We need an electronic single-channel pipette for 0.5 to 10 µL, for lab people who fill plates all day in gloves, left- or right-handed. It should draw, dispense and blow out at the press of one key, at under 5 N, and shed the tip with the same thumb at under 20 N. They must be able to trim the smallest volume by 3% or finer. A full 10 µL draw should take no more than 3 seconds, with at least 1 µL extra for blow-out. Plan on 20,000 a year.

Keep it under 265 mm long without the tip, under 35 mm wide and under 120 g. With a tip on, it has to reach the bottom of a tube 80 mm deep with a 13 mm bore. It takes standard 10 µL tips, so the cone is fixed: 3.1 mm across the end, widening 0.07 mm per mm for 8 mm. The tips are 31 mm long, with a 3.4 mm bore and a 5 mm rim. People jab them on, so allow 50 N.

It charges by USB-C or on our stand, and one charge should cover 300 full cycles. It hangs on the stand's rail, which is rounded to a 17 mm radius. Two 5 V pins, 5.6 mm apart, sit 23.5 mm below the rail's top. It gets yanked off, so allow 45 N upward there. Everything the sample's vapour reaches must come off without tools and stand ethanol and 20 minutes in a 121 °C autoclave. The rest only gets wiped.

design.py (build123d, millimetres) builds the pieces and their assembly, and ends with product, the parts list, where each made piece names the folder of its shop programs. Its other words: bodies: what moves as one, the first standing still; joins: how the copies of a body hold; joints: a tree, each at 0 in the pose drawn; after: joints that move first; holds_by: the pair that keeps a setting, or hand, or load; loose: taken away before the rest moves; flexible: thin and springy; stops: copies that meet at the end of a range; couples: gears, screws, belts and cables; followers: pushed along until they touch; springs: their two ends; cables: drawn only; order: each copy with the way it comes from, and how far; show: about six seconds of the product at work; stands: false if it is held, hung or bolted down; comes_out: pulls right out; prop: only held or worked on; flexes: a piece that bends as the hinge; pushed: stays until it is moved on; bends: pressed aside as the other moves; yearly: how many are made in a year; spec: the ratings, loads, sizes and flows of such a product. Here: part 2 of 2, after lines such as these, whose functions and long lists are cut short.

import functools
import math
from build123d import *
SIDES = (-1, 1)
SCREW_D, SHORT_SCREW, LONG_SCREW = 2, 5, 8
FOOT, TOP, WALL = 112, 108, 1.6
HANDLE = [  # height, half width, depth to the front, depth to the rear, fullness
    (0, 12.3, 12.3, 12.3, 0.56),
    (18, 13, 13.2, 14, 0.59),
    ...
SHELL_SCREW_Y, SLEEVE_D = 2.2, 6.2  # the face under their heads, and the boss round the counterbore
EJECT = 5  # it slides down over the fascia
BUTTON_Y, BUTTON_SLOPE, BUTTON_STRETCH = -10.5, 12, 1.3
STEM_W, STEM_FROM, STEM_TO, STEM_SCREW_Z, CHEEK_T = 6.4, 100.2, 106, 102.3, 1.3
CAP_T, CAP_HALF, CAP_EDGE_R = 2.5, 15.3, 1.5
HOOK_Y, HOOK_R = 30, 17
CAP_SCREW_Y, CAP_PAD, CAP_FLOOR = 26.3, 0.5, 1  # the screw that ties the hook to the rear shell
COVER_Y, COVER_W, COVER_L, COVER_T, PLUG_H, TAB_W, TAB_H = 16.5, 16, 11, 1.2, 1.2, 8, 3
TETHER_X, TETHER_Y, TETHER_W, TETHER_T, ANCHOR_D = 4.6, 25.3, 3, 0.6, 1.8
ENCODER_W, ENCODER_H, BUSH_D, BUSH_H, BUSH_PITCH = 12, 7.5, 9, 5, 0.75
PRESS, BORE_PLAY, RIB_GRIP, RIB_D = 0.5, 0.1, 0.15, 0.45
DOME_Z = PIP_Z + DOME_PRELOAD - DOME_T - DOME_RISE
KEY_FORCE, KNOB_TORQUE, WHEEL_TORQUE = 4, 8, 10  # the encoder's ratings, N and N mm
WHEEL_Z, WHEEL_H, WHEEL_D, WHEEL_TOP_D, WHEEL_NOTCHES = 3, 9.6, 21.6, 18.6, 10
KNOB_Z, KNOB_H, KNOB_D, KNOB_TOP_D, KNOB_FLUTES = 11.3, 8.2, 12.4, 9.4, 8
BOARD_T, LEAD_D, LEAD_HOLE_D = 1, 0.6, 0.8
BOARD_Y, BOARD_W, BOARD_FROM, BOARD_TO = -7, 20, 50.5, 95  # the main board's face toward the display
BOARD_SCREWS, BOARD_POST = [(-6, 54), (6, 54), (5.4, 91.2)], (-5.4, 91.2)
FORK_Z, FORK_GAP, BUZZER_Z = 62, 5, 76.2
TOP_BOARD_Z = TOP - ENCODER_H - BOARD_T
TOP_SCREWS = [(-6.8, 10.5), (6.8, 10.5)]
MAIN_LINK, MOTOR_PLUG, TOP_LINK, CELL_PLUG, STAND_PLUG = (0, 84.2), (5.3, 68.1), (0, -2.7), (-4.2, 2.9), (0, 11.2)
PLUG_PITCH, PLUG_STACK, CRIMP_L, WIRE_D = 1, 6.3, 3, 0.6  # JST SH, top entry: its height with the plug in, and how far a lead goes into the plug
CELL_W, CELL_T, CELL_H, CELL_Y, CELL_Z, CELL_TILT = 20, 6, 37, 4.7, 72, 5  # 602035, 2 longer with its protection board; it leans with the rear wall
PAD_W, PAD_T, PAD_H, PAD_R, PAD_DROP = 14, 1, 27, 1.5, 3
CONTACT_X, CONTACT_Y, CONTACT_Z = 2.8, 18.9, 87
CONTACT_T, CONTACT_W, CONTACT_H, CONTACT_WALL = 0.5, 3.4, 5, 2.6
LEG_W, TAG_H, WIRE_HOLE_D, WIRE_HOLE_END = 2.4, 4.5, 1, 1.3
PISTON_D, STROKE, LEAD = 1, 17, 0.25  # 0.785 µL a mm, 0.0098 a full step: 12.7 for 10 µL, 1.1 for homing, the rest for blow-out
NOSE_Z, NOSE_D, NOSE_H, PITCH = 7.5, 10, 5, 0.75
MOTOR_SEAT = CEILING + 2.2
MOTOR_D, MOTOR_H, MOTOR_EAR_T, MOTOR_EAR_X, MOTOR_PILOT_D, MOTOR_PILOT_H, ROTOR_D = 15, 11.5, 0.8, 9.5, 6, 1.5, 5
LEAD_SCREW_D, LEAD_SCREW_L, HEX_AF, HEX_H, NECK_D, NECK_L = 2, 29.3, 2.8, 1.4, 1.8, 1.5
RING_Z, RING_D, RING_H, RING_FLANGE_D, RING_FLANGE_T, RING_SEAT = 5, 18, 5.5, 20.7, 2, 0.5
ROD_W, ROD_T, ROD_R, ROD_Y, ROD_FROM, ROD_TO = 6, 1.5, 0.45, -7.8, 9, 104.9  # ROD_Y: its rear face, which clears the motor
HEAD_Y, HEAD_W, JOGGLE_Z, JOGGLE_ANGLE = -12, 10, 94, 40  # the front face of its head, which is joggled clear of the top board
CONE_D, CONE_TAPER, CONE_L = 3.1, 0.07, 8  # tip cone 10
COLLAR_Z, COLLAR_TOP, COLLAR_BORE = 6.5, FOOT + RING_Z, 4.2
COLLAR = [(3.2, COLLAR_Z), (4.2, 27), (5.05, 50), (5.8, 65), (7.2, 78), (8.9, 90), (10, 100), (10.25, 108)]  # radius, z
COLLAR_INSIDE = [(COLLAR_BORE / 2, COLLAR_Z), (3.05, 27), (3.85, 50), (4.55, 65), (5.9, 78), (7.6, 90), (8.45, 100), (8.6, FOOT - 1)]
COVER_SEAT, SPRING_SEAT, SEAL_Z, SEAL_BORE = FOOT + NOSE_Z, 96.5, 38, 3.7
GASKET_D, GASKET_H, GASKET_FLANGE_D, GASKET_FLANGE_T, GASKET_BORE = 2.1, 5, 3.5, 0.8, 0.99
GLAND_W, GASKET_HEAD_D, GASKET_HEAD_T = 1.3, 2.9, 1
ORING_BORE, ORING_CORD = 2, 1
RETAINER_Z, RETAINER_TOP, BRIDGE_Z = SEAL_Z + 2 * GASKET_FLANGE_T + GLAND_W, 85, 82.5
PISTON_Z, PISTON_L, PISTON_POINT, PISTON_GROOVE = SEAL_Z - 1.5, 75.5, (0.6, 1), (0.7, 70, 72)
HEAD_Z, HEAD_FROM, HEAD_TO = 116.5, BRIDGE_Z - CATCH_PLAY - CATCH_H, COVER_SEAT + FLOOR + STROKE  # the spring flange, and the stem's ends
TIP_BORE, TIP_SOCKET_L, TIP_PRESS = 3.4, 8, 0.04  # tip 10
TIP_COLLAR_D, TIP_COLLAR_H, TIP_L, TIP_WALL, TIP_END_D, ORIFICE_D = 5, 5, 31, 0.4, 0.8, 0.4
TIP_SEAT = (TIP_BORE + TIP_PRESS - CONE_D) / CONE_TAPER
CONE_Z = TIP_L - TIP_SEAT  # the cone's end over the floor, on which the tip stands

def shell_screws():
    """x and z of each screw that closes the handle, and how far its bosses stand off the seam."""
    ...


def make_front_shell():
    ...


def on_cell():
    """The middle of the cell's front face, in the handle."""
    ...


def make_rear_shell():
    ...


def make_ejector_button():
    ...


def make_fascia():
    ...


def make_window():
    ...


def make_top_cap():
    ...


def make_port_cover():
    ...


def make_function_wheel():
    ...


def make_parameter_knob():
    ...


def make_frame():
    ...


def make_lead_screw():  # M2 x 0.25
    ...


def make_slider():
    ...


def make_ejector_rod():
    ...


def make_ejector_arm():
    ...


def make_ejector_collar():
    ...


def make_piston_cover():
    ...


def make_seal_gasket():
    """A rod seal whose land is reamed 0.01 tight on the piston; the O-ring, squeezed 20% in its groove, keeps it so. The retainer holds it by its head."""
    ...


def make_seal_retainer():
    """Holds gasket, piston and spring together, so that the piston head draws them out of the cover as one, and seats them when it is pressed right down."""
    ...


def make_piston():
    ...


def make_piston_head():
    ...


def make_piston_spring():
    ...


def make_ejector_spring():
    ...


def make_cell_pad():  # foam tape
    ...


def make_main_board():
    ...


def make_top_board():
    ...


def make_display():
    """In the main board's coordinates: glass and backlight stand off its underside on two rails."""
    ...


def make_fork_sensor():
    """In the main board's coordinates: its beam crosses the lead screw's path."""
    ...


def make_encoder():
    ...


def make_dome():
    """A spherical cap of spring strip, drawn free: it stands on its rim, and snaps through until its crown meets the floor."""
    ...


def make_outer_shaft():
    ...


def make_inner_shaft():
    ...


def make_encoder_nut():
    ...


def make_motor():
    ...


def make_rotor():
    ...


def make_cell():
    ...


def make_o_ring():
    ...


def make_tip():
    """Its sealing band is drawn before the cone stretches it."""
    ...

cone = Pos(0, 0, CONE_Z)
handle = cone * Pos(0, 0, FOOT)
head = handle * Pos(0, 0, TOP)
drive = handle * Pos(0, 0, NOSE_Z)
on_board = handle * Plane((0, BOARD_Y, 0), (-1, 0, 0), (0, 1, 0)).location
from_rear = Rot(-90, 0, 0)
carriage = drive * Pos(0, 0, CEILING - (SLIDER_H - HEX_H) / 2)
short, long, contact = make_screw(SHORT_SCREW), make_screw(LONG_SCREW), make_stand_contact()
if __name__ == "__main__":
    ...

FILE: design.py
    assembly = Compound(children=[
        handle * make_front_shell(),  # Front shell-1
        handle * make_rear_shell(),  # Rear shell-1
        handle * make_fascia(),  # Ejector fascia-1
        handle * make_window(),  # Window-1
        handle * make_ejector_button(),  # Ejector button-1
        handle * make_ejector_rod(),  # Ejector rod-1
        head * make_top_cap(),  # Top cap-1
        head * Pos(0, 0, CAP_T - COVER_T) * make_port_cover(),  # Port cover-1
        head * Pos(0, 0, WHEEL_Z) * make_function_wheel(),  # Function wheel-1
        head * Pos(0, 0, KNOB_Z) * make_parameter_knob(),  # Parameter knob-1
        head * make_encoder(),  # Encoder-1
        head * make_outer_shaft(),  # Encoder outer shaft-1
        head * make_inner_shaft(),  # Encoder inner shaft-1
        head * Pos(0, 0, DOME_Z) * make_dome(),  # Encoder dome-1
        head * Pos(0, 0, CAP_T) * make_encoder_nut(),  # Encoder nut-1
        handle * Pos(0, 0, TOP_BOARD_Z) * make_top_board(),  # Top board-1
        on_board * make_main_board(),  # Main board-1
        on_board * make_display(),  # Display-1
        on_board * make_fork_sensor(),  # Fork sensor-1
        handle * on_cell() * make_cell(),  # Cell-1
        handle * on_cell() * Pos(0, CELL_T, -PAD_DROP) * from_rear * make_cell_pad(),  # Cell pad-1
        *[handle * Pos(s * CONTACT_X, CONTACT_Y, CONTACT_Z) * contact for s in SIDES],  # Stand contact
        drive * make_frame(),  # Frame-1
        drive * Pos(0, 0, MOTOR_SEAT) * make_motor(),  # Stepper motor-1
        drive * Pos(0, 0, MOTOR_SEAT) * make_rotor(),  # Rotor nut-1
        carriage * make_lead_screw(),  # Lead screw-1
        carriage * make_slider(),  # Slider-1
        handle * Pos(0, 0, RING_Z) * make_ejector_arm(),  # Ejector arm-1
        cone * make_ejector_collar(),  # Ejector collar-1
        cone * Pos(0, 0, SPRING_SEAT) * make_ejector_spring(),  # Ejector spring-1
        cone * make_piston_cover(),  # Piston cover-1
        cone * Pos(0, 0, SEAL_Z) * make_seal_gasket(),  # Seal gasket-1
        cone * Pos(0, 0, SEAL_Z + GASKET_FLANGE_T + GLAND_W / 2) * make_o_ring(),  # O-ring-1
        cone * make_seal_retainer(),  # Seal retainer-1
        cone * Pos(0, 0, RETAINER_TOP) * make_piston_spring(),  # Piston spring-1
        cone * Pos(0, 0, PISTON_Z) * make_piston(),  # Piston-1
        cone * Pos(0, 0, HEAD_Z) * make_piston_head(),  # Piston head-1
        cone * Pos(0, 0, TIP_SEAT) * make_tip(),  # Tip-1
        handle * Pos(0, HEAD_Y + ROD_T, STEM_SCREW_Z) * from_rear * long,  # Button screw-1
        *[on_board * Pos(x, z, BOARD_T) * short for x, z in BOARD_SCREWS],  # Screw
        *[drive * Pos(s * MOTOR_EAR_X, 0, MOTOR_SEAT + MOTOR_EAR_T) * short for s in SIDES],  # Screw
        *[handle * Pos(x, y, TOP_BOARD_Z) * Rot(180, 0, 0) * short for x, y in TOP_SCREWS],  # Screw
        head * Pos(0, CAP_SCREW_Y, CAP_FLOOR - CAP_PAD) * short,  # Screw-8
        *[handle * Pos(x, SHELL_SCREW_Y, z) * from_rear * long for x, z, _ in shell_screws()],  # Shell screw
    ])


def made(folder, material, finish, **more):
    return {"folder": folder, "material": material, "finish": finish, **more}


def thread(male, d, pitch, z0, z1):
    return [{"male": male, "d": d, "pitch": pitch, "from": [0, 0, z0], "to": [0, 0, z1]}]


def put(*copies, way=None, travel=30):
    return {"put": list(copies), "from": way, "travel": travel} if way else {"put": list(copies)}


def screws(*numbers):
    return [f"Screw-{n}" for n in numbers]


def wire(colour, *points):
    """An insulated lead through places in the handle, each with its heading."""
    return {"d": WIRE_D, "finish": f"{colour} plastic", "through": [["handle", [x, y, CONE_Z + FOOT + z], way] for (x, y, z), way in points]}


def harness():
    """The motor's leads; and the link, the cell's and the contacts' leads, looped so that the cap lifts 25 off."""
    main, top, terminals = BOARD_Y + BOARD_T + PLUG_STACK, TOP_BOARD_Z - PLUG_STACK, NOSE_Z + MOTOR_SEAT + MOTOR_H / 2
    link_z, cell_top = MAIN_LINK[1], CELL_Z + CELL_H / 2 - 0.3
    tag = (CONTACT_Y - CONTACT_WALL - CONTACT_T, CONTACT_Z + TAG_H - WIRE_HOLE_END)
    link = [((main - CRIMP_L, link_z), BEHIND), ((main, link_z), BEHIND), ((2, link_z - 2), BELOW), ((-0.5, link_z - 9), BELOW), ((1.8, link_z - 12), BEHIND), ((4, link_z - 9), ABOVE), ((4, link_z + 1), ABOVE)]
    cell = [((4.8, cell_top + 0.5), BELOW), ((4, cell_top - 11), BELOW), ((2, cell_top - 13), BEFORE), ((0, cell_top - 11), ABOVE), ((0.5, cell_top - 3), ABOVE)]
    stand = [((14, CONTACT_Z), BELOW), ((12.2, CONTACT_Z - 9), BELOW), ((13, CONTACT_Z - 10), BEHIND), ((13.8, CONTACT_Z - 8), ABOVE), ((15.4, CONTACT_Z + 1), ABOVE)]

    def ways(*colours):
        return [(colour, PLUG_PITCH * (k - (len(colours) - 1) / 2)) for k, colour in enumerate(colours)]

    def at(x, path):
        return [((x, y, z), way) for (y, z), way in path]

    def top_plug(x, y):
        return at(x, [((y, top), ABOVE), ((y, top + CRIMP_L), ABOVE)])

    return [
        *[wire(c, *at(d, link), *top_plug(d, TOP_LINK[1])) for c, d in ways(*["grey"] * 10, "black", "red")],
        *[wire(c, ((d - 4, CELL_Y + 4.6, cell_top), ABOVE), *at(d - 7.5, cell), *top_plug(CELL_PLUG[0] + d, CELL_PLUG[1])) for c, d in ways("red", "black", "white")],
        *[wire(c, ((-3.5, MOTOR_D / 2 + 1, terminals + d), LEFT), ((-10.5, 0.5 - d, terminals + 6), ABOVE), ((-9.5, 1 - d, FORK_Z + 2), ABOVE),
               *at(d - MOTOR_PLUG[0], [((y, MOTOR_PLUG[1]), BEFORE) for y in (main, main - CRIMP_L)])) for c, d in ways("red", "blue", "yellow", "white")],
        *[wire(c, ((s * CONTACT_X, *tag), BEFORE), *at(s * 7.2, stand), *top_plug(s * PLUG_PITCH / 2, STAND_PLUG[1])) for c, s in zip(("black", "red"), SIDES)],
    ]


def act(name, joint, grip, at, by, curve, source="worked"):
    return {"act": name, "joint": joint, "from": curve[0][0], "to": curve[-1][0], "grip": grip, "at": at, "hold": "Rear shell-1", "by": by, "curve": curve, "source": source}


def click(torque):
    """One of the encoder's twenty detents."""
    return [[0, 0], [4.5, torque], [9, 0.2 * torque], [13.5, -0.6 * torque], [18, 0]]


LEFT, ABOVE, BELOW, BEFORE, BEHIND = [-1, 0, 0], [0, 0, 1], [0, 0, -1], [0, -1, 0], [0, 1, 0]
WHITE, BLACK, GREEN = "#f1f2f3 plastic", "#1a1c20 plastic", "#1c6b34 plastic"
ENCODER = f"dual concentric rotary encoder, 11 mm, 20 detents, inner {KNOB_TORQUE} N mm, outer {WHEEL_TORQUE} N mm, with push switch {KEY_FORCE} N"
MOTOR = "can-stack linear stepper motor 15 mm, 20 steps, greased M2 x 0.25 rotor nut, 30 ohm windings, 5 V 1.7 W"
TURNS = 360 * STROKE / LEAD
COLLAR_OFF, COVER_OFF = 360 * RING_H / PITCH, 360 * (NOSE_H - 0.5) / PITCH
CAP_Z = CONE_Z + FOOT + TOP
KNOB_TOP, GRIP = CAP_Z + KNOB_Z + KNOB_H, [0, HANDLE[3][3], CONE_Z + FOOT + HANDLE[3][0]]
THUMB = [0, BUTTON_Y - 10, CAP_Z - 1.3]
TIP_FIT, TIP_GAP, TIP_WEDGE = ["Tip-1", "Piston cover-1"], COLLAR_Z - TIP_SEAT, TIP_PRESS / CONE_TAPER
TETHER_BEND = COVER_Y + COVER_L / 2 + 1

product = {
    "name": "Electronic single-channel pipette, 0.5 to 10 µL",
    "yearly": 20000,
    "stands": False,
    "pieces": {
        "Front shell": made("front_shell", "PC-ABS", WHITE),
        "Rear shell": made("rear_shell", "PC-ABS", WHITE),
        "Ejector fascia": made("fascia", "PC", "#33383e plastic"),
        "Window": made("window", "PC", "#101418 clear"),
        "Ejector button": made("ejector_button", "ABS", "#0c0d0f plastic"),
        "Ejector rod": made("ejector_rod", "stainless steel 304", "stainless steel"),
        "Top cap": made("top_cap", "PC-ABS", WHITE),
        "Port cover": made("port_cover", "TPE", WHITE),
        "Function wheel": made("function_wheel", "ABS", BLACK),
        "Parameter knob": made("parameter_knob", "ABS", "#0a6cc8 plastic"),
        "Top board": made("top_board", "FR4", GREEN),
        "Main board": made("main_board", "FR4", GREEN),
        "Cell pad": made("cell_pad", "foam", "black foam"),  # adhesive on both faces
        "Stand contact": made("stand_contact", "brass C260", "gold", set=True),
        "Frame": made("frame", "PA6-GF30", BLACK, threads=thread(True, NOSE_D, PITCH, 0, NOSE_H)),
        "Lead screw": made("lead_screw", "stainless steel 304", "stainless steel", threads=thread(True, LEAD_SCREW_D, LEAD, LEAD_SCREW_L, NECK_L)),
        "Slider": made("slider", "acetal (POM)", WHITE),
        "Ejector arm": made("ejector_arm", "acetal (POM)", WHITE, threads=thread(True, RING_D, PITCH, -RING_H, 0)),
        "Ejector collar": made("ejector_collar", "PP", WHITE, threads=thread(False, RING_D, PITCH, COLLAR_TOP, COLLAR_INSIDE[-1][1])),
        "Ejector spring": made("ejector_spring", "stainless steel 304", "stainless steel"),
        "Piston cover": made("piston_cover", "PVDF", "#0e0e10 plastic", threads=thread(False, NOSE_D, PITCH, COVER_SEAT + NOSE_H - 0.5, COVER_SEAT)),
        "Seal gasket": made("seal_gasket", "PTFE", WHITE),
        "Seal retainer": made("seal_retainer", "PPS-GF40", "#8a6f4d plastic"),
        "Piston spring": made("piston_spring", "stainless steel 304", "stainless steel"),
        "Piston": made("piston", "stainless steel 316", "stainless steel"),
        "Piston head": made("piston_head", "PVDF", WHITE),
        "Encoder": {"bought": ENCODER, "finish": "zinc steel", "grams": 4, "threads": thread(True, BUSH_D, BUSH_PITCH, BUSH_H, 0)},
        "Encoder outer shaft": {"bought": ENCODER, "finish": "aluminium", "grams": 0.5},
        "Encoder inner shaft": {"bought": ENCODER, "finish": "aluminium", "grams": 0.5},
        "Encoder dome": {"bought": ENCODER, "material": "stainless spring steel 301", "finish": "stainless steel", "flexible": True},  # comes inside the encoder
        "Encoder nut": {"bought": "panel nut M9 x 0.75", "finish": "zinc steel", "grams": 0.6, "threads": thread(False, BUSH_D, BUSH_PITCH, 0, 2)},
        "Display": {"bought": "negative segment LCD 15 x 31 with I2C driver and white LED backlight, 3 V 0.03 W", "finish": "#07090d plastic", "grams": 4},
        "Fork sensor": {"bought": "slotted optical switch 13 x 6 x 8, 5 mm gap", "finish": BLACK, "grams": 0.6},
        "Cell": {"bought": "lithium-ion pouch cell 602035, 3.7 V 400 mAh, with protection, thermistor and plug", "finish": "aluminium", "grams": 8},
        "Stepper motor": {"bought": MOTOR, "finish": "zinc steel", "grams": 11},
        "Rotor nut": {"bought": MOTOR, "finish": BLACK, "grams": 1.5, "threads": thread(False, LEAD_SCREW_D, LEAD, -MOTOR_PILOT_H, 6)},
        "O-ring": {"bought": f"ORING {ORING_BORE}x{ORING_CORD}", "material": "rubber FKM"},
        "Tip": {"bought": "pipette tip 10 µL", "material": "PP medical", "finish": "clear", "prop": True},
        "Button screw": {"bought": f"TAPPING {SCREW_D}x{LONG_SCREW}"},
        "Screw": {"bought": f"TAPPING {SCREW_D}x{SHORT_SCREW}"},
        "Shell screw": {"bought": f"TAPPING {SCREW_D}x{LONG_SCREW}"},
    },
    "bodies": {
        "handle": ["Front shell-1"],
        "ejector": ["Ejector button-1", "Ejector rod-1", "Ejector arm-1", "Button screw-1"],
        "collar": ["Ejector collar-1"],
        "liquid end": ["Piston cover-1", "Seal gasket-1", "O-ring-1", "Seal retainer-1"],
        "port cover": ["Port cover-1"],
        "wheel": ["Function wheel-1", "Encoder outer shaft-1"],
        "knob": ["Parameter knob-1", "Encoder inner shaft-1"],
        "rotor": ["Rotor nut-1"],
        "lead screw": ["Lead screw-1", "Slider-1"],
        "piston": ["Piston-1", "Piston head-1"],
        "tip": ["Tip-1"],
    },
    "joins": [
        ["Ejector fascia-1", "Front shell-1", "glue"],  # both all round, which seals the display's opening
        ["Window-1", "Front shell-1", "glue"],
        ["Port cover-1", "Top cap-1", "snap"],
        ["Top cap-1", "Front shell-1", "snap"],
        ["Top cap-1", "Rear shell-1", "snap"],
        ["Function wheel-1", "Encoder outer shaft-1", "press"],  # both knobs: on crush ribs, drawn before they are crushed
        ["Parameter knob-1", "Encoder inner shaft-1", "press"],
        ["Encoder-1", "Top board-1", "solder"],
        ["Display-1", "Main board-1", "solder"],
        ["Display-1", "Main board-1", "glue"],  # tape under its two rails
        ["Fork sensor-1", "Main board-1", "solder"],
        ["Cell pad-1", "Rear shell-1", "glue"],
        ["Cell-1", "Cell pad-1", "glue"],
        ["Stand contact-1", "Rear shell-1", "stake"],  # the tags are folded over behind the wall, and a drop of sealant shuts each slot
        ["Stand contact-2", "Rear shell-1", "stake"],
        ["Ejector arm-1", "Ejector rod-1", "overmould"],
        ["Slider-1", "Lead screw-1", "overmould"],
        ["Piston head-1", "Piston-1", "overmould"],
    ],
    "joints": [
        {"name": "eject", "type": "slide", "on": "handle", "moves": "ejector", "at": [0, 0, CONE_Z + COLLAR_TOP], "axis": BELOW, "range": [0, EJECT]},
        {"name": "collar", "type": "screw", "on": "ejector", "moves": "collar", "at": [0, 0, CONE_Z + COLLAR_TOP], "axis": BELOW, "pitch": PITCH, "range": [0, COLLAR_OFF], "comes_out": True},
        {"name": "cover", "type": "screw", "on": "handle", "moves": "liquid end", "at": [0, 0, CONE_Z + COVER_SEAT], "axis": BELOW, "pitch": PITCH, "range": [0, COVER_OFF], "comes_out": True, "after": {"collar": COLLAR_OFF}},
        {"name": "port", "type": "hinge", "on": "handle", "moves": "port cover", "at": [0, TETHER_BEND, CAP_Z + CAP_T - COVER_T + TETHER_T / 2], "axis": LEFT, "range": [0, 90], "flexes": "Port cover-1", "holds_by": ["Port cover-1", "Top cap-1"]},
        {"name": "wheel", "type": "hinge", "on": "handle", "moves": "wheel", "at": [0, 0, CAP_Z], "axis": ABOVE, "holds_by": ["Encoder outer shaft-1", "Encoder-1"]},
        {"name": "knob", "type": "turn-slide", "on": "handle", "moves": "knob", "at": [0, 0, CAP_Z], "axis": BELOW, "range": [0, PRESS], "holds_by": ["Encoder inner shaft-1", "Encoder-1"]},
        {"name": "motor", "type": "hinge", "on": "handle", "moves": "rotor", "at": [0, 0, CONE_Z + COVER_SEAT + MOTOR_SEAT], "axis": ABOVE, "range": [0, TURNS]},
        {"name": "feed", "type": "slide", "on": "handle", "moves": "lead screw", "at": [0, 0, CONE_Z + HEAD_TO], "axis": BELOW, "range": [0, STROKE]},
        {"name": "piston", "type": "slide", "on": "liquid end", "moves": "piston", "at": [0, 0, CONE_Z + HEAD_Z], "axis": BELOW, "range": [0, STROKE]},
        {"name": "tip", "type": "slide", "on": "liquid end", "moves": "tip", "at": [0, 0, TIP_L], "axis": BELOW, "range": [0, TIP_SEAT + EJECT], "loose": True, "holds_by": TIP_FIT},
    ],
    "couples": [{"follows": "feed", "drive": "motor", "ratio": LEAD / 360, "between": ["Lead screw-1", "Rotor nut-1"]}],
    "followers": [{"joint": "piston", "between": ["Piston head-1", "Slider-1"], "toward": -1}, {"joint": "tip", "between": ["Tip-1", "Ejector collar-1"], "pushed": True}],
    "bends": [["Encoder dome-1", "Encoder inner shaft-1"]],
    "stops": [
        {"joint": "eject", "at": 0, "between": ["Ejector button-1", "Front shell-1"]},
        {"joint": "eject", "at": EJECT, "between": ["Ejector button-1", "Front shell-1"]},
        {"joint": "collar", "at": 0, "between": ["Ejector collar-1", "Ejector arm-1"]},
        {"joint": "cover", "at": 0, "between": ["Piston cover-1", "Frame-1"]},
        {"joint": "feed", "at": 0, "between": ["Slider-1", "Frame-1"]},  # in use the motor stops short of both; the fork's beam breaks 1.1 before this one
        {"joint": "feed", "at": STROKE, "between": ["Slider-1", "Frame-1"]},
    ],
    "springs": [
        {"copy": "Piston spring-1", "from": ["liquid end", [0, 0, CONE_Z + RETAINER_TOP]], "to": ["piston", [0, 0, CONE_Z + HEAD_Z]]},
        {"copy": "Ejector spring-1", "from": ["liquid end", [0, 0, CONE_Z + SPRING_SEAT]], "to": ["ejector", [0, 0, CONE_Z + COLLAR_TOP + RING_SEAT]]},
    ],
    "cables": harness(),
    "order": [
        put("Front shell-1"),
        put("Ejector fascia-1", way=BEFORE),
        put("Window-1", way=BEFORE),
        {"group": "rod", "steps": [put("Ejector rod-1"), put("Ejector arm-1", way=BELOW)]},  # moulded on
        {"group": "main board", "steps": [put("Main board-1"), put("Fork sensor-1", way=BEHIND), put("@rod", way=BEFORE), put("Display-1", way=BEFORE)]},
        put("@main board", way=BEHIND),
        put("Ejector button-1", way=BEFORE),
        put(*screws(1, 2, 3), "Button screw-1", way=BEHIND),
        {"group": "lead screw", "steps": [put("Lead screw-1"), put("Slider-1", way=BELOW)]},  # moulded on, like the piston head
        {"group": "motor", "steps": [put("Stepper motor-1", "Rotor nut-1"), put("@lead screw", way=BELOW, travel=40)]},
        {"group": "drive", "steps": [put("Frame-1"), put("@motor", way=BEHIND), put(*screws(4, 5), way=ABOVE, travel=40)]},
        put("@drive", way=BEHIND),
        {"group": "rear", "steps": [put("Rear shell-1"), put("Stand contact-1", "Stand contact-2", way=BEHIND), put("Cell pad-1", way=BEFORE), put("Cell-1", way=BEFORE)]},
        put("@rear", way=BEHIND),
        put(*[f"Shell screw-{n}" for n in (1, 2, 3, 4)], way=BEHIND, travel=45),
        {"group": "top board", "steps": [put("Top board-1"), put("Encoder-1", "Encoder outer shaft-1", "Encoder inner shaft-1", "Encoder dome-1", way=ABOVE)]},
        {"group": "head", "steps": [put("Top cap-1"), put("@top board", way=BELOW), put(*screws(6, 7), way=BELOW), put("Encoder nut-1", way=ABOVE)]},
        put("@head", way=ABOVE),
        put(*screws(8), "Function wheel-1", "Port cover-1", way=ABOVE),
        put("Parameter knob-1", way=ABOVE),
        {"group": "piston", "steps": [put("Piston-1"), put("Piston head-1", way=ABOVE)]},
        {"group": "seal", "steps": [put("Seal gasket-1"), put("O-ring-1", way=ABOVE)]},
        {"group": "piston unit", "steps": [put("@piston"), put("Piston spring-1", way=BELOW, travel=85), put("@seal", way=BELOW), put("Seal retainer-1", way=BEFORE)]},
        {"group": "liquid end", "steps": [put("Piston cover-1"), put("@piston unit", way=ABOVE, travel=100), put("Ejector spring-1", way=ABOVE, travel=60)]},
        put("@liquid end", way=BELOW, travel=40),  # it and the collar are screwed on over their last 5
        put("Ejector collar-1", way=BELOW, travel=125),
        put("Tip-1", way=BELOW),
    ],
    "show": [
        {"light": True, "seconds": 0.3},
        {"move": {"wheel": 72}, "seconds": 0.7},
        {"move": {"knob.turn": 180}, "seconds": 0.8},
        {"move": {"knob.slide": PRESS}, "seconds": 0.2},
        {"move": {"knob.slide": 0}, "seconds": 0.2},
        {"move": {"motor": TURNS}, "seconds": 1.6, "steady": True},
        {"move": {"motor": 0}, "seconds": 1.6, "steady": True},
        {"move": {"eject": EJECT}, "seconds": 1, "steady": True},
        {"move": {"eject": 0}, "seconds": 0.4},
    ],
    "spec": {
        "size": [None, None, 240],  # without the tip
        "grams": 100,
        "volts": 3.7,
        "watts": 2,  # while the motor runs
        "use": "held, indoor",
        "mates": [["Piston cover-1", "tip cone 10"]],
        "wetted": ["Piston cover-1", "Piston-1", "Seal gasket-1", "O-ring-1"],  # by vapour and cleaning; only the tip holds the sample
        "meets": ["water", "ethanol", "autoclave"],
        "range_c": [5, 121],  # only the unscrewed liquid end is autoclaved; handle and collar stay under 40
        "flows": [{"of": "air", "in": [0, 0, CONE_Z + 0.5], "out": [0, 0, CONE_Z + PISTON_Z - 1], "bore": 1}],  # from the cone's end to the piston, where the seal shuts it
        "work": [
            {"drive": "motor", "by": "motor", "out": "piston", "travel": STROKE, "newtons": 0.6, "rated": 1.7},  # the seal's drag at most, on top of the spring; the torque in full steps at 400 a second
            {"drive": "eject", "by": "finger", "out": "eject", "travel": EJECT, "newtons": 10},
        ],
        "loads": [
            {"on": "Piston cover-1", "newtons": 50, "way": ABOVE, "at": [0, 0, CONE_Z]},
            {"joint": "eject", "newtons": 45},
            {"on": "Top cap-1", "newtons": 45, "way": ABOVE, "at": [0, HOOK_Y + 8, CAP_Z - 2]},
            {"on": "Parameter knob-1", "newtons": 45, "way": BELOW, "at": [0, 0, KNOB_TOP]},
        ],
        "acts": [
            {"act": "lift", "grip": "Rear shell-1", "at": GRIP, "by": ["weight"], "curve": [[0, 1], [50, 1]], "source": "worked"},
            act("knob detent", "wheel", "Function wheel-1", [(WHEEL_D + WHEEL_TOP_D) / 4, 0, CAP_Z + WHEEL_Z + WHEEL_H / 2], ["bought encoder's outer detent"], click(WHEEL_TORQUE)),
            act("knob detent", "knob.turn", "Parameter knob-1", [KNOB_TOP_D / 2 + 0.4, 0, KNOB_TOP - 2.5], ["bought encoder's inner detent"], click(KNOB_TORQUE)),
            act("tip on", "tip", "Tip-1", [TIP_COLLAR_D / 2, 0, TIP_L - TIP_COLLAR_H / 2], [TIP_FIT], [[TIP_SEAT, 0], [TIP_WEDGE, 0], [0, 10]]),
            act("key press", "knob.slide", "Parameter knob-1", [0, 0, KNOB_TOP], ["Encoder dome-1", "bought encoder's dome switch"], [[0, 1.4], [0.13, KEY_FORCE], [0.39, 1.5], [PRESS, 3.6]]),
            act("tip eject", "eject", "Ejector button-1", THUMB, ["Ejector spring-1", TIP_FIT], [[0, 5], [TIP_GAP, 5.7], [TIP_GAP + 0.1, 14.5], [TIP_GAP + TIP_WEDGE, 6], [EJECT, 7.3]]),
            act("open port cover", "port", "Port cover-1", [1 - COVER_W / 2, COVER_Y, CAP_Z + CAP_T + TAB_H / 2], [["Port cover-1", "Top cap-1"]], [[0, 0], [2, 5], [20, 0.3], [90, 0.3]]),
            act("unscrew collar", "collar", "Ejector collar-1", [COLLAR[-2][0], 0, CONE_Z + COLLAR[-2][1]], [["Ejector collar-1", "Ejector arm-1"]], [[0, 200], [20, 15], [COLLAR_OFF, 5]]),
            act("unscrew piston cover", "cover", "Piston cover-1", [6.5, 0, CONE_Z + 88], [["Piston cover-1", "Frame-1"]], [[0, 250], [20, 15], [COVER_OFF, 5]]),
        ],
    },
}
